Technicians who run rough and medium vacuum lines need to switch one pump line between two others by hand, without breaking a joint. The product is a hand-turned three-way ball valve with KF50 flanges. Its ports form a T in one plane, and the pipework carries it. The common line arrives at one end of the straight run. A quarter turn joins it either to the other end or to the side branch, shutting the port that is left.

The gas may hold solvent vapour and mild acids. Trapped pockets of air must be able to pump down. Wearing seals must be replaceable on a bench. Some users later replace the handle with an actuator.

This is a middle-priced industrial product, but leaks cost more than metal. The maker is a valve workshop that buys castings and assembles by hand. Tooling must suit a modest series, and there is no dip-coating line.

| Need | Target or limit |
|---|---|
| Yearly volume | 2,000 |
| Flanges | ISO 2861 KF50, 75 mm across |
| Straight run, face to face | at most 215 mm |
| Clear bore | at least 34 mm |
| Pressure | 10⁻⁵ mbar to atmosphere; purges 0.5 bar above it; shell rated for 6 bar |
| Helium leak | at most 10⁻⁹ Pa m³/s |
| Gas temperature | -20 to 150 °C |
| Travel | 90° ± 2° between stops |
| Hand force to start turning | at most 180 N |
| Abuse against a stop | 250 N, 25 mm inside the handle's end |
| Handle swing | at most 225 mm radius |
| Hand room above the line's clamps, which stand 25 mm outside the flanges | at least 35 mm |
| Actuator | ISO 5211 F05 and F07 bolt circles, 17 mm square drive |
| Mass | at most 6 kg |
| Life | 25,000 turns |

---

**What the T asks of the ball**

The common port is at the end of the run, so one position needs a straight path and the other a corner. An L passage joins only neighbouring ports. A T passage does both: with the lever over the branch it joins the two ends, and a quarter turn later it joins branch and common port. The lever always stands over the shut port. The price is that all three lines connect briefly in mid-travel, so gas can cross between them. Whether the buyer's lines allow that is still open; if not, each needs its own shut-off valve.

Heights below are measured from the ball's centre.

**Loads**

- Abuse: the lever's covered end is 200.5 mm from the axis, so the hand acts at 175 mm. 250 N x 0.175 m = 44 N m.
- Break-away: I estimate 25 N m, to be tested. 25 / 0.175 = 143 N at the hand.
- One atmosphere across a shut seat, 42.8 mm mean diameter: 0.1 x π/4 x 42.8² = 144 N. That is too little to seal on, so the seats need preload.

**Choices that set the layout**

| Question | Chosen | Alternative, and why it loses |
|---|---|---|
| Bore | 38 mm in a 68 mm ball | Full 47 mm tube bore needs an 84 mm ball. Friction grows to 25 x (84/68)² = 38 N m, or 190 N even with the hand at 200 mm |
| Closing the ports | three screwed caps, 88 mm shoulders | Bolted caps need about 53 mm radius outside the O-ring. With seams at 48 mm, neighbours collide; the valve grows and gains a dozen screws |
| Stops | between gland and a plate on the stem, below the pad face | Stops for the lever on top of the pad occupy the actuator's place |
| Stem packing load | disc springs | Screws alone lose their load as PTFE creeps |

**Four seats around one ball**

The ball floats between four PTFE seats. The fourth, in the closed side, answers the push of the branch seat; without it the ball would slide off that seat along the stem's tongue, or lean on the tongue after a quarter turn. Each seat touches only on a land from 42 to 43.6 mm diameter, 108 mm² projected, squeezed by 0.04 mm. An O-ring behind it seals its back and follows up creep.

Space between ports is tight. Each cap's nose is 57 mm across at 27.5 mm from the centre; without its 2 mm chamfer, neighbouring noses would overlap. The M75 x 1.5 threads end in reliefs, leaving 2 mm free beyond each cap's tip. The shoulder is therefore the only stop, and machined depths set both the seat squeeze and the cap O-ring's 24%.

Pockets are vented: a 4 mm hole joins the ball's slot to its passage, a 2.5 mm hole opens the room behind the fourth seat, and grooves cross the cap threads and seat rims.

**A stem that cannot leave**

The stem enters from inside, and its 27 mm collar cannot pass the 22.4 mm bore. It runs in two glass-filled PTFE bushes with centres 26 mm apart. With 250 N at grip height, 111 mm, the upper bush takes 250 x 70.6 / 26.1 = 676 N, or 676 / (22 x 4.9) = 6.3 MPa.

An O-ring is the elastic vacuum seal. Above it, three PTFE packing rings carry 1,500 N from three disc springs: 1,500 / 192 mm² = 7.8 MPa. The springs are deflected 1.65 mm in all, so 0.3 mm of creep still leaves over 80% of the load.

**Stopping 44 N m below the actuator face**

The stop plate's two wings meet blocks on the gland about 15.7 mm from the axis. Each takes 44,000 / (2 x 15.7) = 1.4 kN on about 14 mm², or 100 MPa. The plate is hardened 420.

The gland stands on two feet keyed in sockets. Its M8 screws at 10 N m give about 6.2 kN each. Less the springs, 11 kN x 0.15 x 30 mm = 49 N m is held by friction before the keys work.

**A lever that clears the clamps**

A flat strip would pass only 17.5 mm above the clamps. A 28.5 mm crank raises the sleeve's underside to 107 mm, leaving 44 mm. The sloping part twists under a sideways push: 250 x 0.707 x (175 - 23 - 28.5) = 21.8 N m. For 29.5 x 5 mm, shear is 21,800 / (0.30 x 29.5 x 5²) = 99 MPa, against 118 at yield. A 4 mm strip would reach 154.

The lever holds 4.5 mm of plain 17 mm square, with flats 13.3 mm wide. Edge pressure is 3 x 44,000 / (4 x 4.5 x 6.66²) = 165 MPa, below 205. The thread starts above the lever. A spacer lifts the lever 5 mm above the pad.

**Making 2,000 a year**

| Pieces | Material | Process and what it asks |
|---|---|---|
| Body, caps, ball | 316 | investment cast, then machined; even walls, fillets, thread reliefs; ball ground and polished |
| Gland | 304 | investment cast; feet, spring face, bore and the stop blocks' flanks milled together |
| Stem | 316 | turned from bar; square and tongue milled |
| Seats, bushes, packing | PTFE, bushes glass-filled | turned from tube; plain sections |
| Gland ring | 304 | turned |
| Lever, washer | 304 | laser cut; lever broached and bent over a 6.5 mm inner radius |
| Stop plate | 420 | laser cut, broached, hardened to 35 HRC |
| Spacer | 304 | sawn hexagon bar, faced and bored |
| Sleeve | silicone rubber | moulded over the primed lever, as there is no dipping line; two pins hold the tip |

Bought: eight FKM O-rings, three disc springs, two M8 x 16 extra-low-head screws and an M18 x 1 thin nut.

**Order of assembly**

1. Press the fourth seat, with its O-ring, into the closed side.
2. Pass the stem, with lower bush and O-ring, through a port and up the neck.
3. Slide the ball onto the tongue.
4. Start all three caps with their seats and O-rings, then tighten them to their shoulders.
5. Add packing, gland ring, springs and the gland with its bush; tighten the screws until the feet are home.
6. Fit stop plate, spacer, sleeved lever, washer and nut, at 35 N m with thread locker.
7. Cycle, helium test and cap.

Unscrewing the caps later gives access to seats and ball. Taking off lever, stop plate and gland frees the packing; the stem then comes out inward with its O-ring.

**Check against the brief**

| Target | Verdict |
|---|---|
| Volume | processes suit 2,000; not costed |
| KF50 flanges | met: 75 mm, 52.2 mm recess, 15° back |
| Face to face | met: 192 mm, limit 215 |
| Bore | met: 38 mm aligned; with 2° of stop error and 1.4° of lost motion, 38 - 2 x 26.2 x sin 3.4° = 34.9 mm, above 34 |
| Pressure | shell designed for 6 bar; to be tested, as are 10⁻⁵ mbar and the 0.5 bar purge. KF joints bear less; their clamps must be rated for the purge |
| Leak | to be tested |
| Gas | 316 and PTFE suit solvent vapour and mild acids. FKM swells in ketones and esters: the buyer must name the solvents, and these would need another O-ring rubber |
| Temperature | to be tested; seals intended for -20 to 150 °C. The sleeve is silicone rubber, which bears 150 °C; soft PVC costs less but bears only 60 °C. Before release the grip must be proved safe to hold with gas at 150 °C |
| Travel | 90° nominal, to be tested on made parts |
| Starting force | 143 N estimated; to be tested |
| Abuse | within yield when both wings bear; to be tested, because one wing alone would see about 200 MPa, against 205 at yield. The blocks' flanks must be milled along with the feet, so that both bear |
| Handle swing | met: 200.5 mm, limit 225 |
| Hand room | met: 44 mm, at least 35 asked |
| Actuator | bolt circles and square met; mounting to be tested |
| Mass | met: 5.2 kg, limit 6 |
| Life | to be tested |

The stop plate lies flush with the pad, so an actuator bracket must leave the central 40 mm open. Its coupling has 9.5 mm of square and must also hold the plate on the stem's shoulder. The ball has about 1.4° of lost motion on its tongue, accepted so that it can settle on its seats.

design.py (build123d, millimetres) builds the pieces and their assembly, and ends with product, the parts list, where each made piece names the folder of its shop programs. Its other words: bodies: what moves as one, the first standing still; joins: how the copies of a body hold; joints: a tree, each at 0 in the pose drawn; holds_by: the pair that keeps a setting, or hand, or load; stops: copies that meet at the end of a range; order: each copy with the way it comes from, and how far; show: about six seconds of the product at work; stands: false if it is held, hung or bolted down; mounted: what a wall, door or bench holds; yearly: how many are made in a year; spec: the ratings, loads, sizes and flows of such a product; turn: leaves its place by turning.

FILE: design.py
"""Three-way manual vacuum ball valve, 2 inch, with KF50 ends and a T-port ball on four seats."""
from math import cos, radians, sin, sqrt, tan

from build123d import *


# Places along a port or along the stem are measured from the ball's centre.
# Flange: ISO 2861 KF50
KF_D, KF_RIM, KF_TAPER = 75, 3, 15
KF_RECESS_D, KF_RECESS = 52.2, 2.5
FACE = 96

# All O-rings: FKM, squeezed 24% when fitted; drawn with round cords
ORING_CORD, ORING_ROOM = 2.5, 1.9

# End cap
SEAM = 48  # where the cap's shoulder meets the body
SHOULDER_D, SHOULDER_T, SHOULDER_EDGE = 88, 4, 0.5
TUBE_D, TUBE_BORE, TUBE_FROM, TUBE_FILLET = 56.5, 47, 63, 2
FLANGE_ROOT = FACE - KF_RIM - (KF_D - TUBE_D) / 2 * tan(radians(KF_TAPER))
HEX_AF, HEX_D, HEX_TO, HEX_FILLET = 66, 74, 59.5, 0.8
THREAD_D, THREAD_PITCH, THREAD_FROM, THREAD_LEAD = 75, 1.5, 37.5, 1.2  # M75 x 1.5
RELIEF_D, RELIEF_W, RELIEF_TO = 72.6, 2, 46.3  # beyond it a plain spigot backs the O-ring
THREAD_VENT = 4  # a groove across the thread lets it and its relief pump down
NOSE_D, NOSE, NOSE_CHAMFER = 57, 27.5, 2  # the ring that carries a seat
THROAT_TO, FLARE_TO = 35, 42  # the bore widens between these
CAP_SEAL_D = 81.5  # recess in the body for the cap's O-ring

# Ball and seats
BALL_D, PORT_D, PORT_EDGE = 68, 38, 1  # rounded mouths spare the seats
SLOT_W, SLOT_FLOOR, VENT_D, VENT_AT = 10, 27, 4, -16  # the vent, beside the tongue, lets the body's cavity pump down
SEAT_D, SEAT_BACK, SEAT_EDGE = 48, 32, 0.3  # pocket
SEAT_BORE, LAND_BORE, LAND_D, SEAT_RELIEF = 38.5, 42, 43.6, 0.6  # only a narrow land meets the ball
SEAT_SQUEEZE = 0.04  # of the land, when the caps are home
LAND_R = BALL_D / 2 - SEAT_SQUEEZE
SEAT_MOUTH, LAND_FROM, SEAT_FRONT = (sqrt(LAND_R**2 - d**2 / 4) for d in (SEAT_BORE, LAND_BORE, LAND_D))
SEAT_STEP_D, SEAT_ORING_BORE = 41.6, 41  # an O-ring stretched on the step seals the seat's back and follows up its creep
SEAT_VENT_D, SEAT_VENT = 3, 0.5  # two notches in the rim vent the O-ring's groove
SEAT_VENT_AT = (SEAT_D + SEAT_VENT_D) / 2 - SEAT_VENT
PLAY, PTFE_TIGHT = 0.1, 0.08

# Body
BODY_D, WAIST_D, BLEND = 87, 78, 3
BLIND_D, BLIND_FROM, BLIND_TO, BLIND_BOW, BLIND_EDGE = 52, 10, 42, 30, 8  # the closed side
CAVITY_D, BLIND_FLOOR = 72, 36.5
BLIND_VENT_D, BLIND_VENT_AT = 2.5, 34.2  # joins the room behind the fourth seat to the cavity
CORE_D, CORE_FROM = 73.4, 30  # bore of the cap threads
RUNOUT_D, RUNOUT_FROM, RUNOUT_TO, RUNOUT_ANGLE = 75.5, 35.5, 38, 20  # each thread runs out in a relief, clear of its neighbour and of the cap's tip
RUNOUT = [(CORE_D, RUNOUT_TO + (RUNOUT_D - CORE_D) / 2), (RUNOUT_D, RUNOUT_TO), (RUNOUT_D, RUNOUT_FROM),
          (RUNOUT_D - 2 * (RUNOUT_FROM - CORE_FROM) * tan(radians(RUNOUT_ANGLE)), CORE_FROM)]
NECK_D, CUP_D, CUP_FROM, CUP_TO = 35, 43, 51, 56
PAD_W, PAD_T, PAD_TOP, PAD_CORNER, CAST_EDGE = 69, 7, 75, 4, 1
F05_R, F05_HOLE, F07_R, F07_HOLE = 25, 7, 35, 9  # actuator pad: ISO 5211 F05 and F07
F05_HEAD_ROOM = 10.4  # for bolt heads under the pad
CHANNEL_W, NOTCH_W, NOTCH_DEPTH = 18, 18, 6.5
EAR_W, EAR_FROM, EAR_TOP, SCREW_Y = 23, 54, 65, 30
SCREWS = [-SCREW_Y, SCREW_Y]
FOOT_D, FOOT_Z = 14, 64  # sockets in the ears that centre and key the gland
RECESS_D, RECESS_FLOOR = 40, 69.2
WELL_D, WELL_FLOOR = 36.5, 56.5
BOX_D, BOX_FLOOR, BOX_EDGE = 27, 48, 0.5  # stuffing box
SPOT_D, SPOT = 28, 38  # face for a bush's flange
LEAD_IN, LEAD_IN_ANGLE = 1.1, 30  # for the O-ring

# Stem and its seals
STEM_D, STEM_BORE, STEM_TOP, STEM_CHAMFER = 22, 22.4, 92, 0.8  # it runs in two bushes, clear of the steel bores
STEM_AF, SQUARE_D, SQUARE_TOP, SQUARE_CORNER = 17, 21.6, 84.5, 1.5  # plain drive square of ISO 5211 F07
NUT_D, NUT_PITCH, UNDERCUT_D, UNDERCUT_W = 18, 1, 16.5, 1.5  # M18 x 1, above the square only
UNDERCUT_TOP = SQUARE_TOP + UNDERCUT_W
LEAD_IN_D = STEM_BORE + 2 * LEAD_IN * tan(radians(LEAD_IN_ANGLE))
MARK_W, MARK_DEPTH = 1, 0.4  # grooves that repeat the ball's passage
BUSH_D, BUSH_L, THRUST_T = 24, 5, 1  # one flange bears the collar under pressure, the other the stop plate under vacuum
COLLAR_D, COLLAR_T = 27, 2.5
COLLAR_TOP = SPOT - THRUST_T - PLAY
TONGUE_W, STEM_FOOT = SLOT_W - 3 * PLAY, 28  # the ball floats on the tongue
ORING_BORE, ORING_Z, GROOVE_W = 18, 45.8, 3.4
GROOVE_D = STEM_BORE - 2 * ORING_ROOM
PACKING_T, PACKINGS, GLAND_RING_T = 2, 3, 4
DISC_D, DISC_BORE, DISC_T, DISC_FREE, DISC_FITTED, DISCS = 34, 23, 1.2, 2.05, 1.5, 3  # in series they keep 7.8 MPa on the packing

# Gland and stop
GLAND_RING_Z = BOX_FLOOR + PACKINGS * PACKING_T
DISC_Z = GLAND_RING_Z + GLAND_RING_T
GLAND_Z = DISC_Z + DISCS * DISC_FITTED
GLAND_D, GLAND_T = 35.5, 7
LUG_W, LUG_FROM, LUG_TOP, LUG_INSIDE_D, LUG_HOLE, LUG_FILLET = 15, 3.5, 10, 32, 8.5, 0.8
BLOCK_TO, BLOCK_TOP = 22, 12  # stop blocks, inboard of the screw heads
SCREW_D, SCREW_PITCH, SCREW_L, HEAD_D, HEAD_T, HEAD_EDGE, SOCKET_AF = 8, 1.25, 16, 13, 1.5, 0.8, 4
STOP_Z, STOP_T, STOP_D, STOP_HUB_D, STOP_CORNER = 70, 5, 38.5, 30, 0.5
GLAND_FOOT, GLAND_SPOT = FOOT_Z - GLAND_Z, STOP_Z - THRUST_T - GLAND_Z
NUT_AF, NUT_T, NUT_FACE_D, NUT_CHAMFER, NUT_CLOCK = 27, 6, 26, 30, 10
SPACER_BORE, SPACER_T = 21.8, 5  # the lower hexagon slips over the square
WASHER_D, WASHER_BORE, WASHER_T = 35, 18.5, 1

# Lever, along -x; its places are those of the strip's middle
LEVER_Z = STOP_Z + STOP_T + SPACER_T
LEVER_W, LEVER_T = 29.5, 5
REACH, TIP_R, TIP_CORNER = 199, 17, 6
TAIL, TAIL_R, TAIL_CORNER = 33.5, 22, 3
CRANK_AT, CRANK_ANGLE, CRANK_RISE, BEND_R = 23, 45, 28.5, 6.5
KNEE = CRANK_AT + CRANK_RISE / tan(radians(CRANK_ANGLE))
SLEEVE_W, SLEEVE_T, SLEEVE_EDGE, SLEEVE_FROM = 32.5, 8.5, 2.5, 45.5  # moulded with the lever inside it
DIMPLE_AT, DIMPLE_R, DIMPLE = 189, 12, 0.5
PIN_D, PIN_DRAFT = 2, 0.3  # in the dimples two pins hold the lever's tip in the mould
TRAVEL, POSE = 90, 4.5

AXIS_H = SHOULDER_D / 2
UP = (Align.CENTER, Align.CENTER, Align.MIN)
FRONT, MIDDLE, REAR, BLIND = (0, -1, 0), (-1, 0, 0), (0, 1, 0), (1, 0, 0)
PORTS = [FRONT, MIDDLE, REAR]
HEX_CLOCK = [5, -10, 5]  # where each cap's hexagon comes to rest


def port_plane(way, at=0):
    return Plane((0, 0, 0), x_dir=(-way[1], way[0], 0), z_dir=way).offset(at)


def half_section(points):
    """The outline of a round piece, from (diameter, place) pairs."""
    return [(d / 2, z) for d, z in points]


def ring(outside, bore, height):
    with BuildPart() as part:
        Cylinder(outside / 2, height, align=UP)
        Hole(bore / 2)
    return part.part


def drive_hole(stock=0):
    """The square hole that keys a plate to the stem, less any stock for the broach."""
    with BuildSketch() as hole:
        RectangleRounded(STEM_AF + PLAY - stock, STEM_AF + PLAY - stock, SQUARE_CORNER)
    return hole.sketch


def body_outside(stock=0):
    """The body's cast outer form, still solid, with any stock on the pad."""
    with BuildPart() as body:
        with BuildSketch(Plane.XZ):
            Polygon((-SEAM, 0), (BLIND_TO, 0), (BLIND_TO, BLIND_D / 2), (BLIND_FROM, BODY_D / 2), (-SEAM, BODY_D / 2), align=None)
            fillet(vertices().sort_by_distance((BLIND_FROM, BODY_D / 2))[0], BLIND_BOW)
            fillet(vertices().sort_by_distance((BLIND_TO, BLIND_D / 2))[0], BLIND_EDGE)
        revolve(axis=Axis.X)
        with Locations(port_plane(FRONT), port_plane(REAR)):
            Cone(WAIST_D / 2, BODY_D / 2, SEAM, align=UP)
        fillet(body.edges(Select.NEW), BLEND)
        Cylinder(NECK_D / 2, CUP_FROM, align=UP)
        fillet(body.edges(Select.NEW), BLEND)
        with BuildSketch(Plane.XZ):
            Polygon(*half_section([(0, CUP_FROM), (NECK_D, CUP_FROM), (CUP_D, CUP_TO), (CUP_D, PAD_TOP), (0, PAD_TOP)]), align=None)
        revolve(axis=Axis.Z)
        with BuildSketch(Plane.XY.offset(CUP_FROM)):
            with PolarLocations(F05_R, 4, 45):
                Circle(F05_HEAD_ROOM / 2)
        extrude(amount=PAD_TOP - CUP_FROM, mode=Mode.SUBTRACT)
        with BuildPart():  # ears for the gland screws
            with BuildSketch(Plane.XY.offset(EAR_FROM)):
                SlotCenterToCenter(2 * SCREW_Y, EAR_W, rotation=90)
            extrude(amount=EAR_TOP - EAR_FROM)
            fillet(edges().filter_by(Plane.XY), CAST_EDGE)
        with BuildSketch(Plane.XY.offset(PAD_TOP)):  # walls of the channel
            SlotCenterToCenter(2 * SCREW_Y, EAR_W, rotation=90)
            Rectangle(PAD_W, PAD_W, mode=Mode.INTERSECT)
        extrude(amount=EAR_TOP - CAST_EDGE - PAD_TOP)
        with BuildPart():  # actuator pad
            with BuildSketch(Plane.XY.offset(PAD_TOP - PAD_T)):
                RectangleRounded(PAD_W, PAD_W, PAD_CORNER)
            extrude(amount=PAD_T + stock)
            fillet(edges().group_by(Axis.Z)[0], CAST_EDGE)
            with GridLocations(PAD_W, 0, 2, 1):
                Box(2 * NOTCH_DEPTH, NOTCH_W, 2 * PAD_TOP, align=UP, mode=Mode.SUBTRACT)
    return body.part


def pad_core():
    """The hollows that are cast from above: the channel, the wells of stop plate and gland, and four bolt slots."""
    with BuildPart() as core:
        with Locations((0, 0, EAR_TOP)):
            Box(CHANNEL_W, 2 * PAD_W, PAD_TOP, align=UP)
        fillet(edges().filter_by(Axis.Y).group_by(Axis.Z)[0], CAST_EDGE)
        for d, floor in ((RECESS_D, RECESS_FLOOR), (WELL_D, WELL_FLOOR)):
            with BuildPart(), Locations((0, 0, floor)):
                Cylinder(d / 2, PAD_TOP, align=UP)
                fillet(edges().sort_by(Axis.Z)[0], CAST_EDGE)
        with BuildSketch(mode=Mode.PRIVATE) as slot:
            with BuildLine():
                inner = ThreePointArc((F05_R, F05_HOLE / 2), (F05_R - F05_HOLE / 2, 0), (F05_R, -F05_HOLE / 2))
                outer = ThreePointArc((F07_R, -F07_HOLE / 2), (F07_R + F07_HOLE / 2, 0), (F07_R, F07_HOLE / 2))
                Line(inner @ 1, outer @ 0)
                Line(outer @ 1, inner @ 0)
            make_face()
        with BuildSketch(Plane.XY.offset(PAD_TOP - PAD_T)):
            with PolarLocations(0, 4, 45):
                add(slot.sketch)
        extrude(amount=PAD_TOP)
    return core.part


def seat_holder():
    """The cast ring inside the closed side that carries the fourth seat."""
    with BuildPart(port_plane(BLIND, NOSE)) as holder:
        Cylinder(NOSE_D / 2, CAVITY_D / 2 - NOSE, align=UP)
        chamfer(holder.edges().sort_by(Axis.X)[0], NOSE_CHAMFER)
    return holder.part


def thread_runout():
    with BuildPart() as runout:
        with BuildSketch(Plane.XZ):
            Polygon(*half_section([(0, RUNOUT_TO), *RUNOUT, (0, CORE_FROM)]), align=None)
        revolve(axis=Axis.Z)
    return runout.part


def make_body():
    with BuildPart() as body:
        add(body_outside())
        add(pad_core(), mode=Mode.SUBTRACT)
        with BuildPart(mode=Mode.SUBTRACT):
            with Locations(*map(port_plane, PORTS)):
                Cylinder(CAVITY_D / 2, SEAM, align=UP)
            add(seat_holder(), mode=Mode.SUBTRACT)
        with BuildPart(port_plane(BLIND), mode=Mode.SUBTRACT):  # room for the ball, and the fourth seat's pocket
            Cylinder(PORT_D / 2, BLIND_FLOOR, align=UP)
            fillet(edges().sort_by(Axis.X)[-1], BLEND)
            Cylinder(SEAT_D / 2, SEAT_BACK, align=UP)
        with BuildPart(port_plane(BLIND), mode=Mode.SUBTRACT):  # lead-in of that pocket
            Cylinder(SEAT_D / 2 + SEAT_EDGE, NOSE + SEAT_EDGE, align=UP)
            chamfer(edges().sort_by(Axis.X)[-1], SEAT_EDGE)
        with Locations(port_plane(FRONT)), Locations((BLIND_VENT_AT, 0)):
            Cylinder(BLIND_VENT_D / 2, CORE_FROM, align=UP, mode=Mode.SUBTRACT)
        with Locations(*map(port_plane, PORTS)):
            add(thread_runout(), mode=Mode.SUBTRACT)
        for d, floor in ((THREAD_D, THREAD_FROM), (CAP_SEAL_D, SEAM - ORING_ROOM)):
            with Locations(*[port_plane(way, floor) for way in PORTS]):
                Cylinder(d / 2, SEAM, align=UP, mode=Mode.SUBTRACT)
        Cylinder(SPOT_D / 2, SPOT, align=UP, mode=Mode.SUBTRACT)
        Cylinder(BUSH_D / 2, SPOT + BUSH_L, align=UP, mode=Mode.SUBTRACT)
        with Locations((0, 0, SPOT + BUSH_L)):
            Cone(LEAD_IN_D / 2, STEM_BORE / 2, LEAD_IN, align=UP, mode=Mode.SUBTRACT)
        with Locations((0, 0, WELL_FLOOR)):
            CounterBoreHole(STEM_BORE / 2, BOX_D / 2, WELL_FLOOR - BOX_FLOOR, WELL_FLOOR)
        with Locations((0, 0, WELL_FLOOR - BOX_EDGE)):
            Cone(BOX_D / 2, BOX_D / 2 + BOX_EDGE, BOX_EDGE, align=UP, mode=Mode.SUBTRACT)
        with Locations(*[(0, y, EAR_TOP) for y in SCREWS]):
            CounterBoreHole(SCREW_D / 2, FOOT_D / 2, EAR_TOP - FOOT_Z, EAR_TOP - EAR_FROM)
    return body.part


def hexagon_waste():
    """What the wrench flats take off a round cap."""
    with BuildPart() as waste:
        with BuildSketch(Plane.XY.offset(SEAM + SHOULDER_T)):
            Circle(SHOULDER_D)
            RegularPolygon(HEX_AF / 2, 6, major_radius=False, mode=Mode.SUBTRACT)
        extrude(amount=TUBE_FROM - SEAM)
    return waste.part


def thread_vent():
    with BuildPart() as vent:
        with BuildSketch(), Locations(((THREAD_D + THREAD_VENT) / 2, 0)):
            SlotCenterToCenter(THREAD_VENT, THREAD_VENT)
        extrude(amount=RELIEF_TO - RELIEF_W / 4)
        fillet(edges().group_by(Axis.Z)[-1], CAST_EDGE)
    return vent.part


def hexagon_foot(cap):
    return cap.faces().filter_by_position(Axis.Z, SEAM + SHOULDER_T - PLAY, SEAM + SHOULDER_T + PLAY)[0].inner_wires()[0].edges()


def make_end_cap():
    with BuildPart() as cap:
        with BuildSketch(Plane.XZ):
            Polygon(*half_section([
                (SEAT_D, NOSE), (NOSE_D - 2 * NOSE_CHAMFER, NOSE), (NOSE_D, NOSE + NOSE_CHAMFER), (NOSE_D, THREAD_FROM),
                (THREAD_D - 2 * THREAD_LEAD, THREAD_FROM), (THREAD_D, THREAD_FROM + THREAD_LEAD),
                (THREAD_D, RELIEF_TO - RELIEF_W), (RELIEF_D, RELIEF_TO - RELIEF_W), (RELIEF_D, RELIEF_TO), (THREAD_D, RELIEF_TO), (THREAD_D, SEAM),
                (SHOULDER_D, SEAM), (SHOULDER_D, SEAM + SHOULDER_T), (HEX_D, SEAM + SHOULDER_T), (HEX_D, HEX_TO),
                (TUBE_D, TUBE_FROM), (TUBE_D, FLANGE_ROOT), (KF_D, FACE - KF_RIM), (KF_D, FACE),
                (KF_RECESS_D, FACE), (KF_RECESS_D, FACE - KF_RECESS), (TUBE_BORE, FACE - KF_RECESS),
                (TUBE_BORE, FLARE_TO), (PORT_D, THROAT_TO), (PORT_D, SEAT_BACK), (SEAT_D, SEAT_BACK)]), align=None)
            fillet(vertices().filter_by_position(Axis.X, TUBE_D / 2 - PLAY, TUBE_D / 2 + PLAY), TUBE_FILLET)
            chamfer(vertices().group_by(Axis.X)[-1], SHOULDER_EDGE)
        revolve(axis=Axis.Z)
        add(hexagon_waste(), mode=Mode.SUBTRACT)
        fillet(hexagon_foot(cap), HEX_FILLET)
        add(thread_vent(), mode=Mode.SUBTRACT)
    return cap.part


def make_seat():
    with BuildPart() as seat:
        with BuildSketch(Plane.XZ):
            with BuildLine():
                back = Polyline(*half_section([
                    (LAND_D, SEAT_FRONT), (SEAT_D + PTFE_TIGHT, SEAT_FRONT), (SEAT_D + PTFE_TIGHT, SEAT_BACK - ORING_ROOM), (SEAT_STEP_D, SEAT_BACK - ORING_ROOM),
                    (SEAT_STEP_D, SEAT_BACK), (SEAT_BORE, SEAT_BACK), (SEAT_BORE, SEAT_MOUTH + SEAT_RELIEF), (LAND_BORE, LAND_FROM)]))
                RadiusArc(back @ 1, back @ 0, LAND_R)
            make_face()
            chamfer(vertices().sort_by_distance((SEAT_D / 2, SEAT_BACK))[0], SEAT_EDGE)
        revolve(axis=Axis.Z)
        with PolarLocations(SEAT_VENT_AT, 2, 90):
            Cylinder(SEAT_VENT_D / 2, SEAT_BACK, align=UP, mode=Mode.SUBTRACT)
    return seat.part


def make_ball():
    with BuildPart() as ball:
        Sphere(BALL_D / 2)
        with Locations(*map(port_plane, PORTS)):
            Cylinder(PORT_D / 2, BALL_D, align=UP, mode=Mode.SUBTRACT)
        fillet([e for e in ball.edges().filter_by(GeomType.CIRCLE) if abs(e.radius - PORT_D / 2) < PLAY], PORT_EDGE)
        with Locations((0, 0, SLOT_FLOOR)):
            Box(BALL_D, SLOT_W, BALL_D, align=UP, mode=Mode.SUBTRACT)
        with Locations((VENT_AT, 0)):
            Cylinder(VENT_D / 2, BALL_D, align=UP, mode=Mode.SUBTRACT)
    return ball.part


def make_stem():
    with BuildPart() as stem:
        with BuildSketch(Plane.XZ):
            Polygon(*half_section([
                (0, STEM_FOOT), (COLLAR_D, STEM_FOOT), (COLLAR_D, COLLAR_TOP), (STEM_D, COLLAR_TOP), (STEM_D, STOP_Z - STEM_CHAMFER), (SQUARE_D, STOP_Z),
                (SQUARE_D, SQUARE_TOP), (UNDERCUT_D, SQUARE_TOP), (UNDERCUT_D, UNDERCUT_TOP), (NUT_D, UNDERCUT_TOP), (NUT_D, STEM_TOP), (0, STEM_TOP)]), align=None)
            chamfer(vertices().sort_by_distance((NUT_D / 2, STEM_TOP))[0], STEM_CHAMFER)
            with Locations((GROOVE_D / 2, ORING_Z)):
                Rectangle(STEM_D, GROOVE_W, align=(Align.MIN, Align.CENTER), mode=Mode.SUBTRACT)
        revolve(axis=Axis.Z)
        with Locations((0, 0, STOP_Z)), PolarLocations((STEM_AF + STEM_D) / 2, 4):  # drive square
            Box(STEM_D, STEM_D, STEM_TOP - STOP_Z, align=UP, mode=Mode.SUBTRACT)
        with Locations((0, 0, STEM_FOOT)), GridLocations(0, TONGUE_W + COLLAR_D, 1, 2):  # tongue
            Box(COLLAR_D, COLLAR_D, COLLAR_TOP - COLLAR_T - STEM_FOOT, align=UP, mode=Mode.SUBTRACT)
        with BuildSketch(Plane.XY.offset(STEM_TOP)):
            Rectangle(MARK_W, STEM_D)
            Rectangle(STEM_D / 2, MARK_W, align=(Align.MAX, Align.CENTER))
        extrude(amount=-MARK_DEPTH, mode=Mode.SUBTRACT)
    return stem.part


def make_stem_bush():
    with BuildPart() as bush:
        Cylinder((BUSH_D + PTFE_TIGHT) / 2, BUSH_L - PLAY, align=UP)
        chamfer(bush.edges().sort_by(Axis.Z)[-1], SEAT_EDGE)
        with Locations((0, 0, -THRUST_T)):
            Cylinder(COLLAR_D / 2, THRUST_T, align=UP)
        Hole((STEM_D + PLAY) / 2)
    return bush.part


def make_packing_ring():
    return ring(BOX_D + PTFE_TIGHT, STEM_D - PTFE_TIGHT, PACKING_T)


def make_gland_ring():
    return ring(BOX_D - PLAY, STEM_BORE, GLAND_RING_T)


def gland_form():
    """A ring on the disc springs. Its two raised lugs take the screws, and blocks on them stop the stop plate."""
    with BuildPart() as gland:
        with BuildSketch(Plane.XZ):
            Polygon(*half_section([(0, 0), (GLAND_D, 0), (GLAND_D, LUG_FROM), (2 * PAD_W, LUG_FROM), (2 * PAD_W, BLOCK_TOP),
                                   (LUG_INSIDE_D, BLOCK_TOP), (LUG_INSIDE_D, GLAND_T), (0, GLAND_T)]), align=None)
            for corner in half_section([(GLAND_D, LUG_FROM), (LUG_INSIDE_D, GLAND_T)]):
                fillet(vertices().sort_by_distance(corner)[0], LUG_FILLET)
        revolve(axis=Axis.Z)
        with BuildSketch():
            SlotCenterToCenter(2 * SCREW_Y, LUG_W, rotation=90)
        extrude(amount=BLOCK_TOP, mode=Mode.INTERSECT)
        Cylinder(GLAND_D / 2, GLAND_T, align=UP)
    return gland.part


def make_gland():
    """Screwed down hard on two feet, which pass the stop torque to their sockets in the body."""
    with BuildPart() as gland:
        add(gland_form())
        with Locations(*[(0, y, GLAND_FOOT) for y in SCREWS]):
            Cylinder((FOOT_D - PLAY) / 2, LUG_FROM - GLAND_FOOT, align=UP)
        with Locations(*[(0, y, LUG_TOP) for y in SCREWS]):
            Box(2 * LUG_W, 2 * (SCREW_Y - BLOCK_TO), BLOCK_TOP, align=UP, mode=Mode.SUBTRACT)
            Hole(LUG_HOLE / 2)
        with Locations((0, 0, GLAND_T)):
            CounterBoreHole(BUSH_D / 2, SPOT_D / 2, GLAND_T - GLAND_SPOT)
    return gland.part


def stop_outline(stock=0):
    """Two square-cornered wings, which swing a quarter turn between the flanks of the gland's stop blocks."""
    with BuildSketch() as outline:
        with PolarLocations(0, 2), Locations((-LUG_W / 2, LUG_W / 2)):
            Rectangle(STOP_D, STOP_D, align=(Align.MAX, Align.MIN))
        Circle(STOP_D / 2, mode=Mode.INTERSECT)
        Circle(STOP_HUB_D / 2)
        fillet(outline.edges().filter_by(GeomType.LINE).vertices(), STOP_CORNER)
        add(drive_hole(stock), mode=Mode.SUBTRACT)
    return outline.sketch


def make_stop_plate():
    with BuildPart() as plate:
        extrude(stop_outline(), STOP_T, dir=(0, 0, 1))
    return plate.part


def crank_line(start, end):
    """The middle of the cranked strip, seen from the side."""
    with BuildLine(Plane.XZ) as line:
        FilletPolyline((start, 0), (-CRANK_AT, 0), (-KNEE, CRANK_RISE), (end, CRANK_RISE), radius=BEND_R + LEVER_T / 2)
    return line.wire()


def strip(length, width, end_r, corner):
    """A strip from the stem along +x, with a bowed end."""
    with BuildSketch() as outline:
        SlotOverall(2 * length, 2 * end_r)
        Rectangle(2 * length, width, align=(Align.MIN, Align.CENTER), mode=Mode.INTERSECT)
        fillet(vertices().filter_by(lambda v: v.X > 1 and abs(v.Y) > 1), corner)
    return outline.sketch


def lever_outline(reach, stock=0):
    with BuildSketch() as outline:
        add(strip(TAIL, LEVER_W, TAIL_R, TAIL_CORNER))
        add(strip(reach, LEVER_W, TIP_R, TIP_CORNER), rotation=180)
        add(drive_hole(stock), mode=Mode.SUBTRACT)
    return outline.sketch


def make_lever():
    with BuildPart() as lever:
        with BuildSketch(Plane.YZ.offset(2 * TAIL)):
            Rectangle(2 * LEVER_W, LEVER_T)
        sweep(path=crank_line(2 * TAIL, -REACH))
        extrude(lever_outline(REACH), 2 * CRANK_RISE, both=True, mode=Mode.INTERSECT)
    return lever.part


def sleeve_outside():
    wall = (SLEEVE_W - LEVER_W) / 2
    with BuildPart() as sleeve:
        with BuildSketch(Plane.XY.offset(CRANK_RISE)):
            add(strip(REACH + wall, SLEEVE_W, TIP_R + wall, TIP_CORNER + wall), rotation=180)
        extrude(amount=SLEEVE_T / 2, both=True)
        fillet(sleeve.edges().filter_by(Plane.XY), SLEEVE_EDGE)
        split(bisect_by=Plane.YZ.offset(LEVER_W - REACH), keep=Keep.BOTTOM)
        with BuildSketch(Plane.YZ):
            RectangleRounded(SLEEVE_W, SLEEVE_T, SLEEVE_EDGE)
        sweep(path=crank_line(0, LEVER_W - REACH))
        split(bisect_by=Plane.YZ.offset(-SLEEVE_FROM), keep=Keep.BOTTOM)
        slope = tan(radians(CRANK_ANGLE))
        split(bisect_by=Plane((-SLEEVE_FROM, 0, (SLEEVE_FROM - CRANK_AT) * slope), z_dir=(-1, 0, slope)))
        with Locations((-DIMPLE_AT, 0, CRANK_RISE)), Locations(Rot(0, 0, 0), Rot(180, 0, 0)):
            with Locations((0, 0, SLEEVE_T / 2 + DIMPLE_R - DIMPLE)):
                Sphere(DIMPLE_R, mode=Mode.SUBTRACT)
            Cone(PIN_D / 2, PIN_D / 2 + PIN_DRAFT, SLEEVE_T, align=UP, mode=Mode.SUBTRACT)
    return sleeve.part


def make_sleeve():
    with BuildPart() as sleeve:  # silicone rubber, moulded over the lever instead of dipped
        add(sleeve_outside())
        add(make_lever(), mode=Mode.SUBTRACT)
    return sleeve.part


def make_lever_washer():
    return ring(WASHER_D, WASHER_BORE, WASHER_T)


def o_ring(bore):
    with BuildPart() as part:
        Torus((bore + ORING_CORD) / 2, ORING_CORD / 2)
    return part.part


def make_o_ring():
    return o_ring(ORING_BORE)


def make_cap_o_ring():
    return o_ring(THREAD_D)


def make_seat_o_ring():
    return o_ring(SEAT_ORING_BORE)


def make_disc_spring():
    with BuildPart() as disc:
        with BuildSketch(Plane.XZ), Locations((0, -DISC_FITTED / 2)):
            Polygon(*half_section([(DISC_D, 0), (DISC_D, DISC_T), (DISC_BORE, DISC_FITTED), (DISC_BORE, DISC_FITTED - DISC_T)]), align=None)
        revolve(axis=Axis.Z)
    return disc.part


def make_gland_screw():
    with BuildPart() as screw:
        Cylinder(HEAD_D / 2, HEAD_T, align=UP)
        fillet(screw.edges().sort_by(Axis.Z)[-1], HEAD_EDGE)
        with Locations((0, 0, -SCREW_L)):
            Cylinder(SCREW_D / 2, SCREW_L, align=UP)
        with BuildSketch(Plane.XY.offset(HEAD_T)):
            RegularPolygon(SOCKET_AF / 2, 6, major_radius=False)
        extrude(amount=-SOCKET_AF, mode=Mode.SUBTRACT)
    return screw.part


def hexagon(bore, height):
    corners = NUT_AF / cos(radians(30)) + PLAY
    drop = (corners - NUT_FACE_D) / 2 * tan(radians(NUT_CHAMFER))
    with BuildPart() as nut:
        with BuildSketch():
            RegularPolygon(NUT_AF / 2, 6, major_radius=False)
        extrude(amount=height)
        with BuildSketch(Plane.XZ):
            Polygon(*half_section([(bore, 0), (NUT_FACE_D, 0), (corners, drop), (corners, height - drop), (NUT_FACE_D, height), (bore, height)]), align=None)
        revolve(axis=Axis.Z, mode=Mode.INTERSECT)
    return nut.part


def make_stem_nut():
    return hexagon(NUT_D, NUT_T)


def make_spacer():
    return hexagon(SPACER_BORE, SPACER_T)


if __name__ == "__main__":
    centre = Pos(0, 0, AXIS_H)
    turned = centre * Rot(0, 0, POSE)
    cap, cap_seal, seat, seat_seal = make_end_cap(), make_cap_o_ring(), make_seat(), make_seat_o_ring()
    bush, packing, disc, screw = make_stem_bush(), make_packing_ring(), make_disc_spring(), make_gland_screw()
    assembly = Compound(children=[
        centre * make_body(),  # Body-1
        *[centre * port_plane(way).location * Rot(0, 0, clock) * cap for way, clock in zip(PORTS, HEX_CLOCK)],  # End cap
        *[centre * port_plane(way, SEAM - ORING_ROOM / 2).location * cap_seal for way in PORTS],  # Cap O-ring
        *[centre * port_plane(way).location * seat for way in PORTS + [BLIND]],  # Seat
        *[centre * port_plane(way, SEAT_BACK - ORING_ROOM / 2).location * seat_seal for way in PORTS + [BLIND]],  # Seat O-ring
        turned * Rot(0, 0, 180) * make_ball(),  # Ball-1
        turned * Rot(0, 0, 180) * make_stem(),  # Stem-1
        *[centre * Pos(0, 0, z) * Rot(flip, 0, 0) * bush for z, flip in ((SPOT, 0), (STOP_Z - THRUST_T, 180))],  # Stem bush
        centre * Pos(0, 0, ORING_Z) * make_o_ring(),  # O-ring-1
        *[centre * Pos(0, 0, BOX_FLOOR + k * PACKING_T) * packing for k in range(PACKINGS)],  # Packing ring
        centre * Pos(0, 0, GLAND_RING_Z) * make_gland_ring(),  # Gland ring-1
        *[centre * Pos(0, 0, DISC_Z + (k + 0.5) * DISC_FITTED) * Rot(180 * (k + 1), 0, 0) * disc for k in range(DISCS)],  # Disc spring
        centre * Pos(0, 0, GLAND_Z) * make_gland(),  # Gland-1
        *[centre * Pos(0, y, GLAND_Z + LUG_TOP) * screw for y in SCREWS],  # Gland screw
        turned * Pos(0, 0, STOP_Z) * make_stop_plate(),  # Stop plate-1
        turned * Pos(0, 0, STOP_Z + STOP_T) * make_spacer(),  # Spacer-1
        turned * Pos(0, 0, LEVER_Z + LEVER_T + WASHER_T) * Rot(0, 0, NUT_CLOCK) * make_stem_nut(),  # Stem nut-1
        turned * Pos(0, 0, LEVER_Z + LEVER_T / 2) * make_lever(),  # Lever-1
        turned * Pos(0, 0, LEVER_Z + LEVER_T / 2) * make_sleeve(),  # Sleeve-1
        turned * Pos(0, 0, LEVER_Z + LEVER_T) * make_lever_washer(),  # Lever washer-1
    ])


def in_port(way, at):
    return [way[0] * at, way[1] * at, AXIS_H]


def thread(male, d, pitch, way, start, end):
    return {"male": male, "d": d, "pitch": pitch, "from": [start * w for w in way], "to": [end * w for w in way]}


def put(copy, way=(0, 0, 1), travel=60):
    return {"put": [copy], "from": list(way), "travel": travel}


ABOVE = (0, 0, 1)
# The rear port is common, and the lever stands over the port that is shut: clockwise shuts the middle one.
MIDDLE_SHUT, MIDDLE_OPEN = -POSE, TRAVEL - POSE
SLOT_WAY = (-cos(radians(POSE)), -sin(radians(POSE)), 0)
OFF_TONGUE = 31.5  # how far the ball slides along its slot
CAPS = [f"End cap-{k}" for k in (1, 2, 3)]
WETTED = ["Body-1", *CAPS, "Ball-1", "Stem-1", "Stem bush-1", "O-ring-1", *[f"Cap O-ring-{k}" for k in (1, 2, 3)],
          *[f"{name}-{k}" for name in ("Seat", "Seat O-ring") for k in (1, 2, 3, 4)]]

product = {
    "name": "Three-way vacuum ball valve, KF50",
    "yearly": 2000,
    "pieces": {
        # Body, caps and ball are CF8M and the gland is CF8, all solution treated and blasted at the foundry
        "Body": {"folder": "body", "material": "stainless steel 316", "finish": "blasted stainless steel",
                 "threads": [thread(False, THREAD_D, THREAD_PITCH, way, SEAM - ORING_ROOM, RUNOUT_TO) for way in PORTS]},
        "End cap": {"folder": "end_cap", "material": "stainless steel 316", "finish": "polished stainless steel",
                    "threads": [thread(True, THREAD_D, THREAD_PITCH, ABOVE, THREAD_FROM, RELIEF_TO - RELIEF_W)]},
        "Seat": {"folder": "seat", "material": "PTFE", "finish": "white plastic"},
        "Ball": {"folder": "ball", "material": "stainless steel 316", "finish": "polished stainless steel"},
        "Stem": {"folder": "stem", "material": "stainless steel 316", "finish": "stainless steel",
                 "threads": [thread(True, NUT_D, NUT_PITCH, ABOVE, STEM_TOP, UNDERCUT_TOP)]},
        "Stem bush": {"folder": "stem_bush", "material": "PTFE", "finish": "white plastic"},  # filled with 25% glass
        "Packing ring": {"folder": "packing_ring", "material": "PTFE", "finish": "white plastic"},
        "Gland ring": {"folder": "gland_ring", "material": "stainless steel 304", "finish": "stainless steel"},
        "Gland": {"folder": "gland", "material": "stainless steel 304", "finish": "stainless steel"},
        "Stop plate": {"folder": "stop_plate", "material": "stainless steel 420", "finish": "stainless steel"},
        "Spacer": {"folder": "spacer", "material": "stainless steel 304", "finish": "stainless steel"},
        "Lever": {"folder": "lever", "material": "stainless steel 304", "finish": "stainless steel"},
        "Sleeve": {"folder": "sleeve", "material": "rubber silicone", "finish": "#33478f plastic"},  # a primer bonds it to the lever
        "Lever washer": {"folder": "lever_washer", "material": "stainless steel 304", "finish": "stainless steel"},
        "O-ring": {"bought": f"ORING {ORING_BORE}x{ORING_CORD}", "material": "rubber FKM"},
        "Cap O-ring": {"bought": f"ORING {THREAD_D}x{ORING_CORD}", "material": "rubber FKM"},
        "Seat O-ring": {"bought": f"ORING {SEAT_ORING_BORE}x{ORING_CORD}", "material": "rubber FKM"},  # 80 Shore A
        "Disc spring": {"bought": f"valve stem disc spring {DISC_D} x {DISC_BORE} x {DISC_T}, 1500 N as fitted, free height {DISC_FREE}",
                        "material": "stainless spring steel 301", "finish": "stainless steel", "grams": 5},
        "Gland screw": {"bought": f"extra-low head socket screw M{SCREW_D}x{SCREW_L}, A2, with locking patch", "material": "stainless steel 304", "finish": "stainless steel",
                        "grams": 7, "threads": [thread(True, SCREW_D, SCREW_PITCH, ABOVE, 0, -SCREW_L)]},
        "Stem nut": {"bought": f"thin nut M{NUT_D}x{NUT_PITCH}, hexagon {NUT_AF}, {NUT_T} thick, A2", "material": "stainless steel 304", "finish": "stainless steel",
                     "grams": 19, "threads": [thread(False, NUT_D, NUT_PITCH, ABOVE, 0, NUT_T)]},
    },
    "bodies": {"housing": ["Body-1"],
               "spindle": ["Stem-1", "Ball-1", "O-ring-1", "Stop plate-1", "Spacer-1", "Stem nut-1", "Lever-1", "Sleeve-1", "Lever washer-1"]},
    "joins": [["Sleeve-1", "Lever-1", "overmould"],
              *[[f"Seat-{k}", pocket, "press"] for k, pocket in enumerate([*CAPS, "Body-1"], 1)],
              ["Stem bush-1", "Body-1", "press"], ["Stem bush-2", "Gland-1", "press"]],
    "joints": [{"name": "turn", "type": "hinge", "on": "housing", "moves": "spindle", "at": [0, 0, AXIS_H + ORING_Z], "axis": [0, 0, 1],
                "range": [MIDDLE_SHUT, MIDDLE_OPEN], "holds_by": ["Seat-2", "Ball-1"]}],  # all four seats and the packing hold it
    "stops": [{"joint": "turn", "at": at, "between": ["Stop plate-1", "Gland-1"]} for at in (MIDDLE_SHUT, MIDDLE_OPEN)],
    "order": [
        {"put": ["Body-1"]},
        {"group": "fourth seat", "steps": [{"put": ["Seat-4"]}, put("Seat O-ring-4", BLIND, 25)]},
        put("@fourth seat", MIDDLE, FACE),
        {"group": "stem", "steps": [{"put": ["Stem-1"]}, put("Stem bush-1"), put("O-ring-1")]},
        {"put": ["@stem"], "path": [[0, 0, -(STEM_TOP + STEM_FOOT) / 2], [0, -FACE, 0]]},
        {"put": ["Ball-1"], "path": [[OFF_TONGUE * w for w in SLOT_WAY], [OFF_TONGUE * SLOT_WAY[1], -OFF_TONGUE * SLOT_WAY[1], 0], [-BALL_D, 0, 0]]},
        # The caps screw in: all three are started by hand, then tightened to their shoulders with the ball square to the ports
        *[step for k, way in enumerate(PORTS, 1) for step in (
            {"group": f"seat {k}", "steps": [{"put": [f"Seat-{k}"]}, put(f"Seat O-ring-{k}", way, 25)]},
            {"group": f"cap {k}", "steps": [{"put": [f"End cap-{k}"]}, *[put(name, [-w for w in way], 25) for name in (f"Cap O-ring-{k}", f"@seat {k}")]]},
            put(f"@cap {k}", way, 30))],
        *[put(f"Packing ring-{k + 1}") for k in range(PACKINGS)],
        *map(put, ["Gland ring-1", *[f"Disc spring-{k + 1}" for k in range(DISCS)]]),
        {"group": "gland", "steps": [{"put": ["Gland-1"]}, put("Stem bush-2")]},
        *map(put, ["@gland", "Gland screw-1", "Gland screw-2", "Stop plate-1", "Spacer-1"]),  # the screws are tightened home, to 10 N m
        {"group": "lever", "steps": [{"put": ["Lever-1"]}, put("Sleeve-1", SLOT_WAY, REACH)]},  # formed on the lever, not pushed on
        *map(put, ["@lever", "Lever washer-1", "Stem nut-1"]),  # 35 N m, with thread locker: it clamps lever, spacer and stop plate on the stem's shoulder
    ],
    "show": [{"move": {"turn": MIDDLE_OPEN}, "seconds": 2.5}, {"move": {"turn": MIDDLE_SHUT}, "seconds": 2.5}, {"move": {"turn": 0}, "seconds": 1}],
    "stands": False,
    "mounted": CAPS,
    "spec": {
        "mates": [*[[name, "KF50 flange", in_port(way, FACE), list(way)] for name, way in zip(CAPS, PORTS)],
                  ["Body-1", f"PCD {2 * F05_R}"], ["Body-1", f"PCD {2 * F07_R}"]],
        # 6 bar is the shell's rating, and KF joints bear less; 150 C holds for the seals and the sleeve
        "vacuum": ["Body-1", *CAPS], "wetted": WETTED, "mbar": 1e-5, "bar": 6, "range_c": [-20, 150],
        "size": [None, 2 * FACE, None], "grams": 5200,
        "flows": [{"of": "air", "bar": 1, "in": in_port(way, FACE - 5), "out": in_port(REAR, FACE - 5), "open": {"turn": opened}, "shut": {"turn": shut}, "bore": 34.9}
                  for way, opened, shut in ((MIDDLE, MIDDLE_OPEN, MIDDLE_SHUT), (FRONT, MIDDLE_SHUT, MIDDLE_OPEN))],
        "work": [{"drive": "turn", "by": "hand", "out": "turn", "travel": TRAVEL, "newtons": 25000}],  # N mm to break the ball away; it runs at about 15 N m
        "loads": [{"joint": "turn", "newtons": 250}, {"in": "Body-1", "bar": 6}],
    },
}
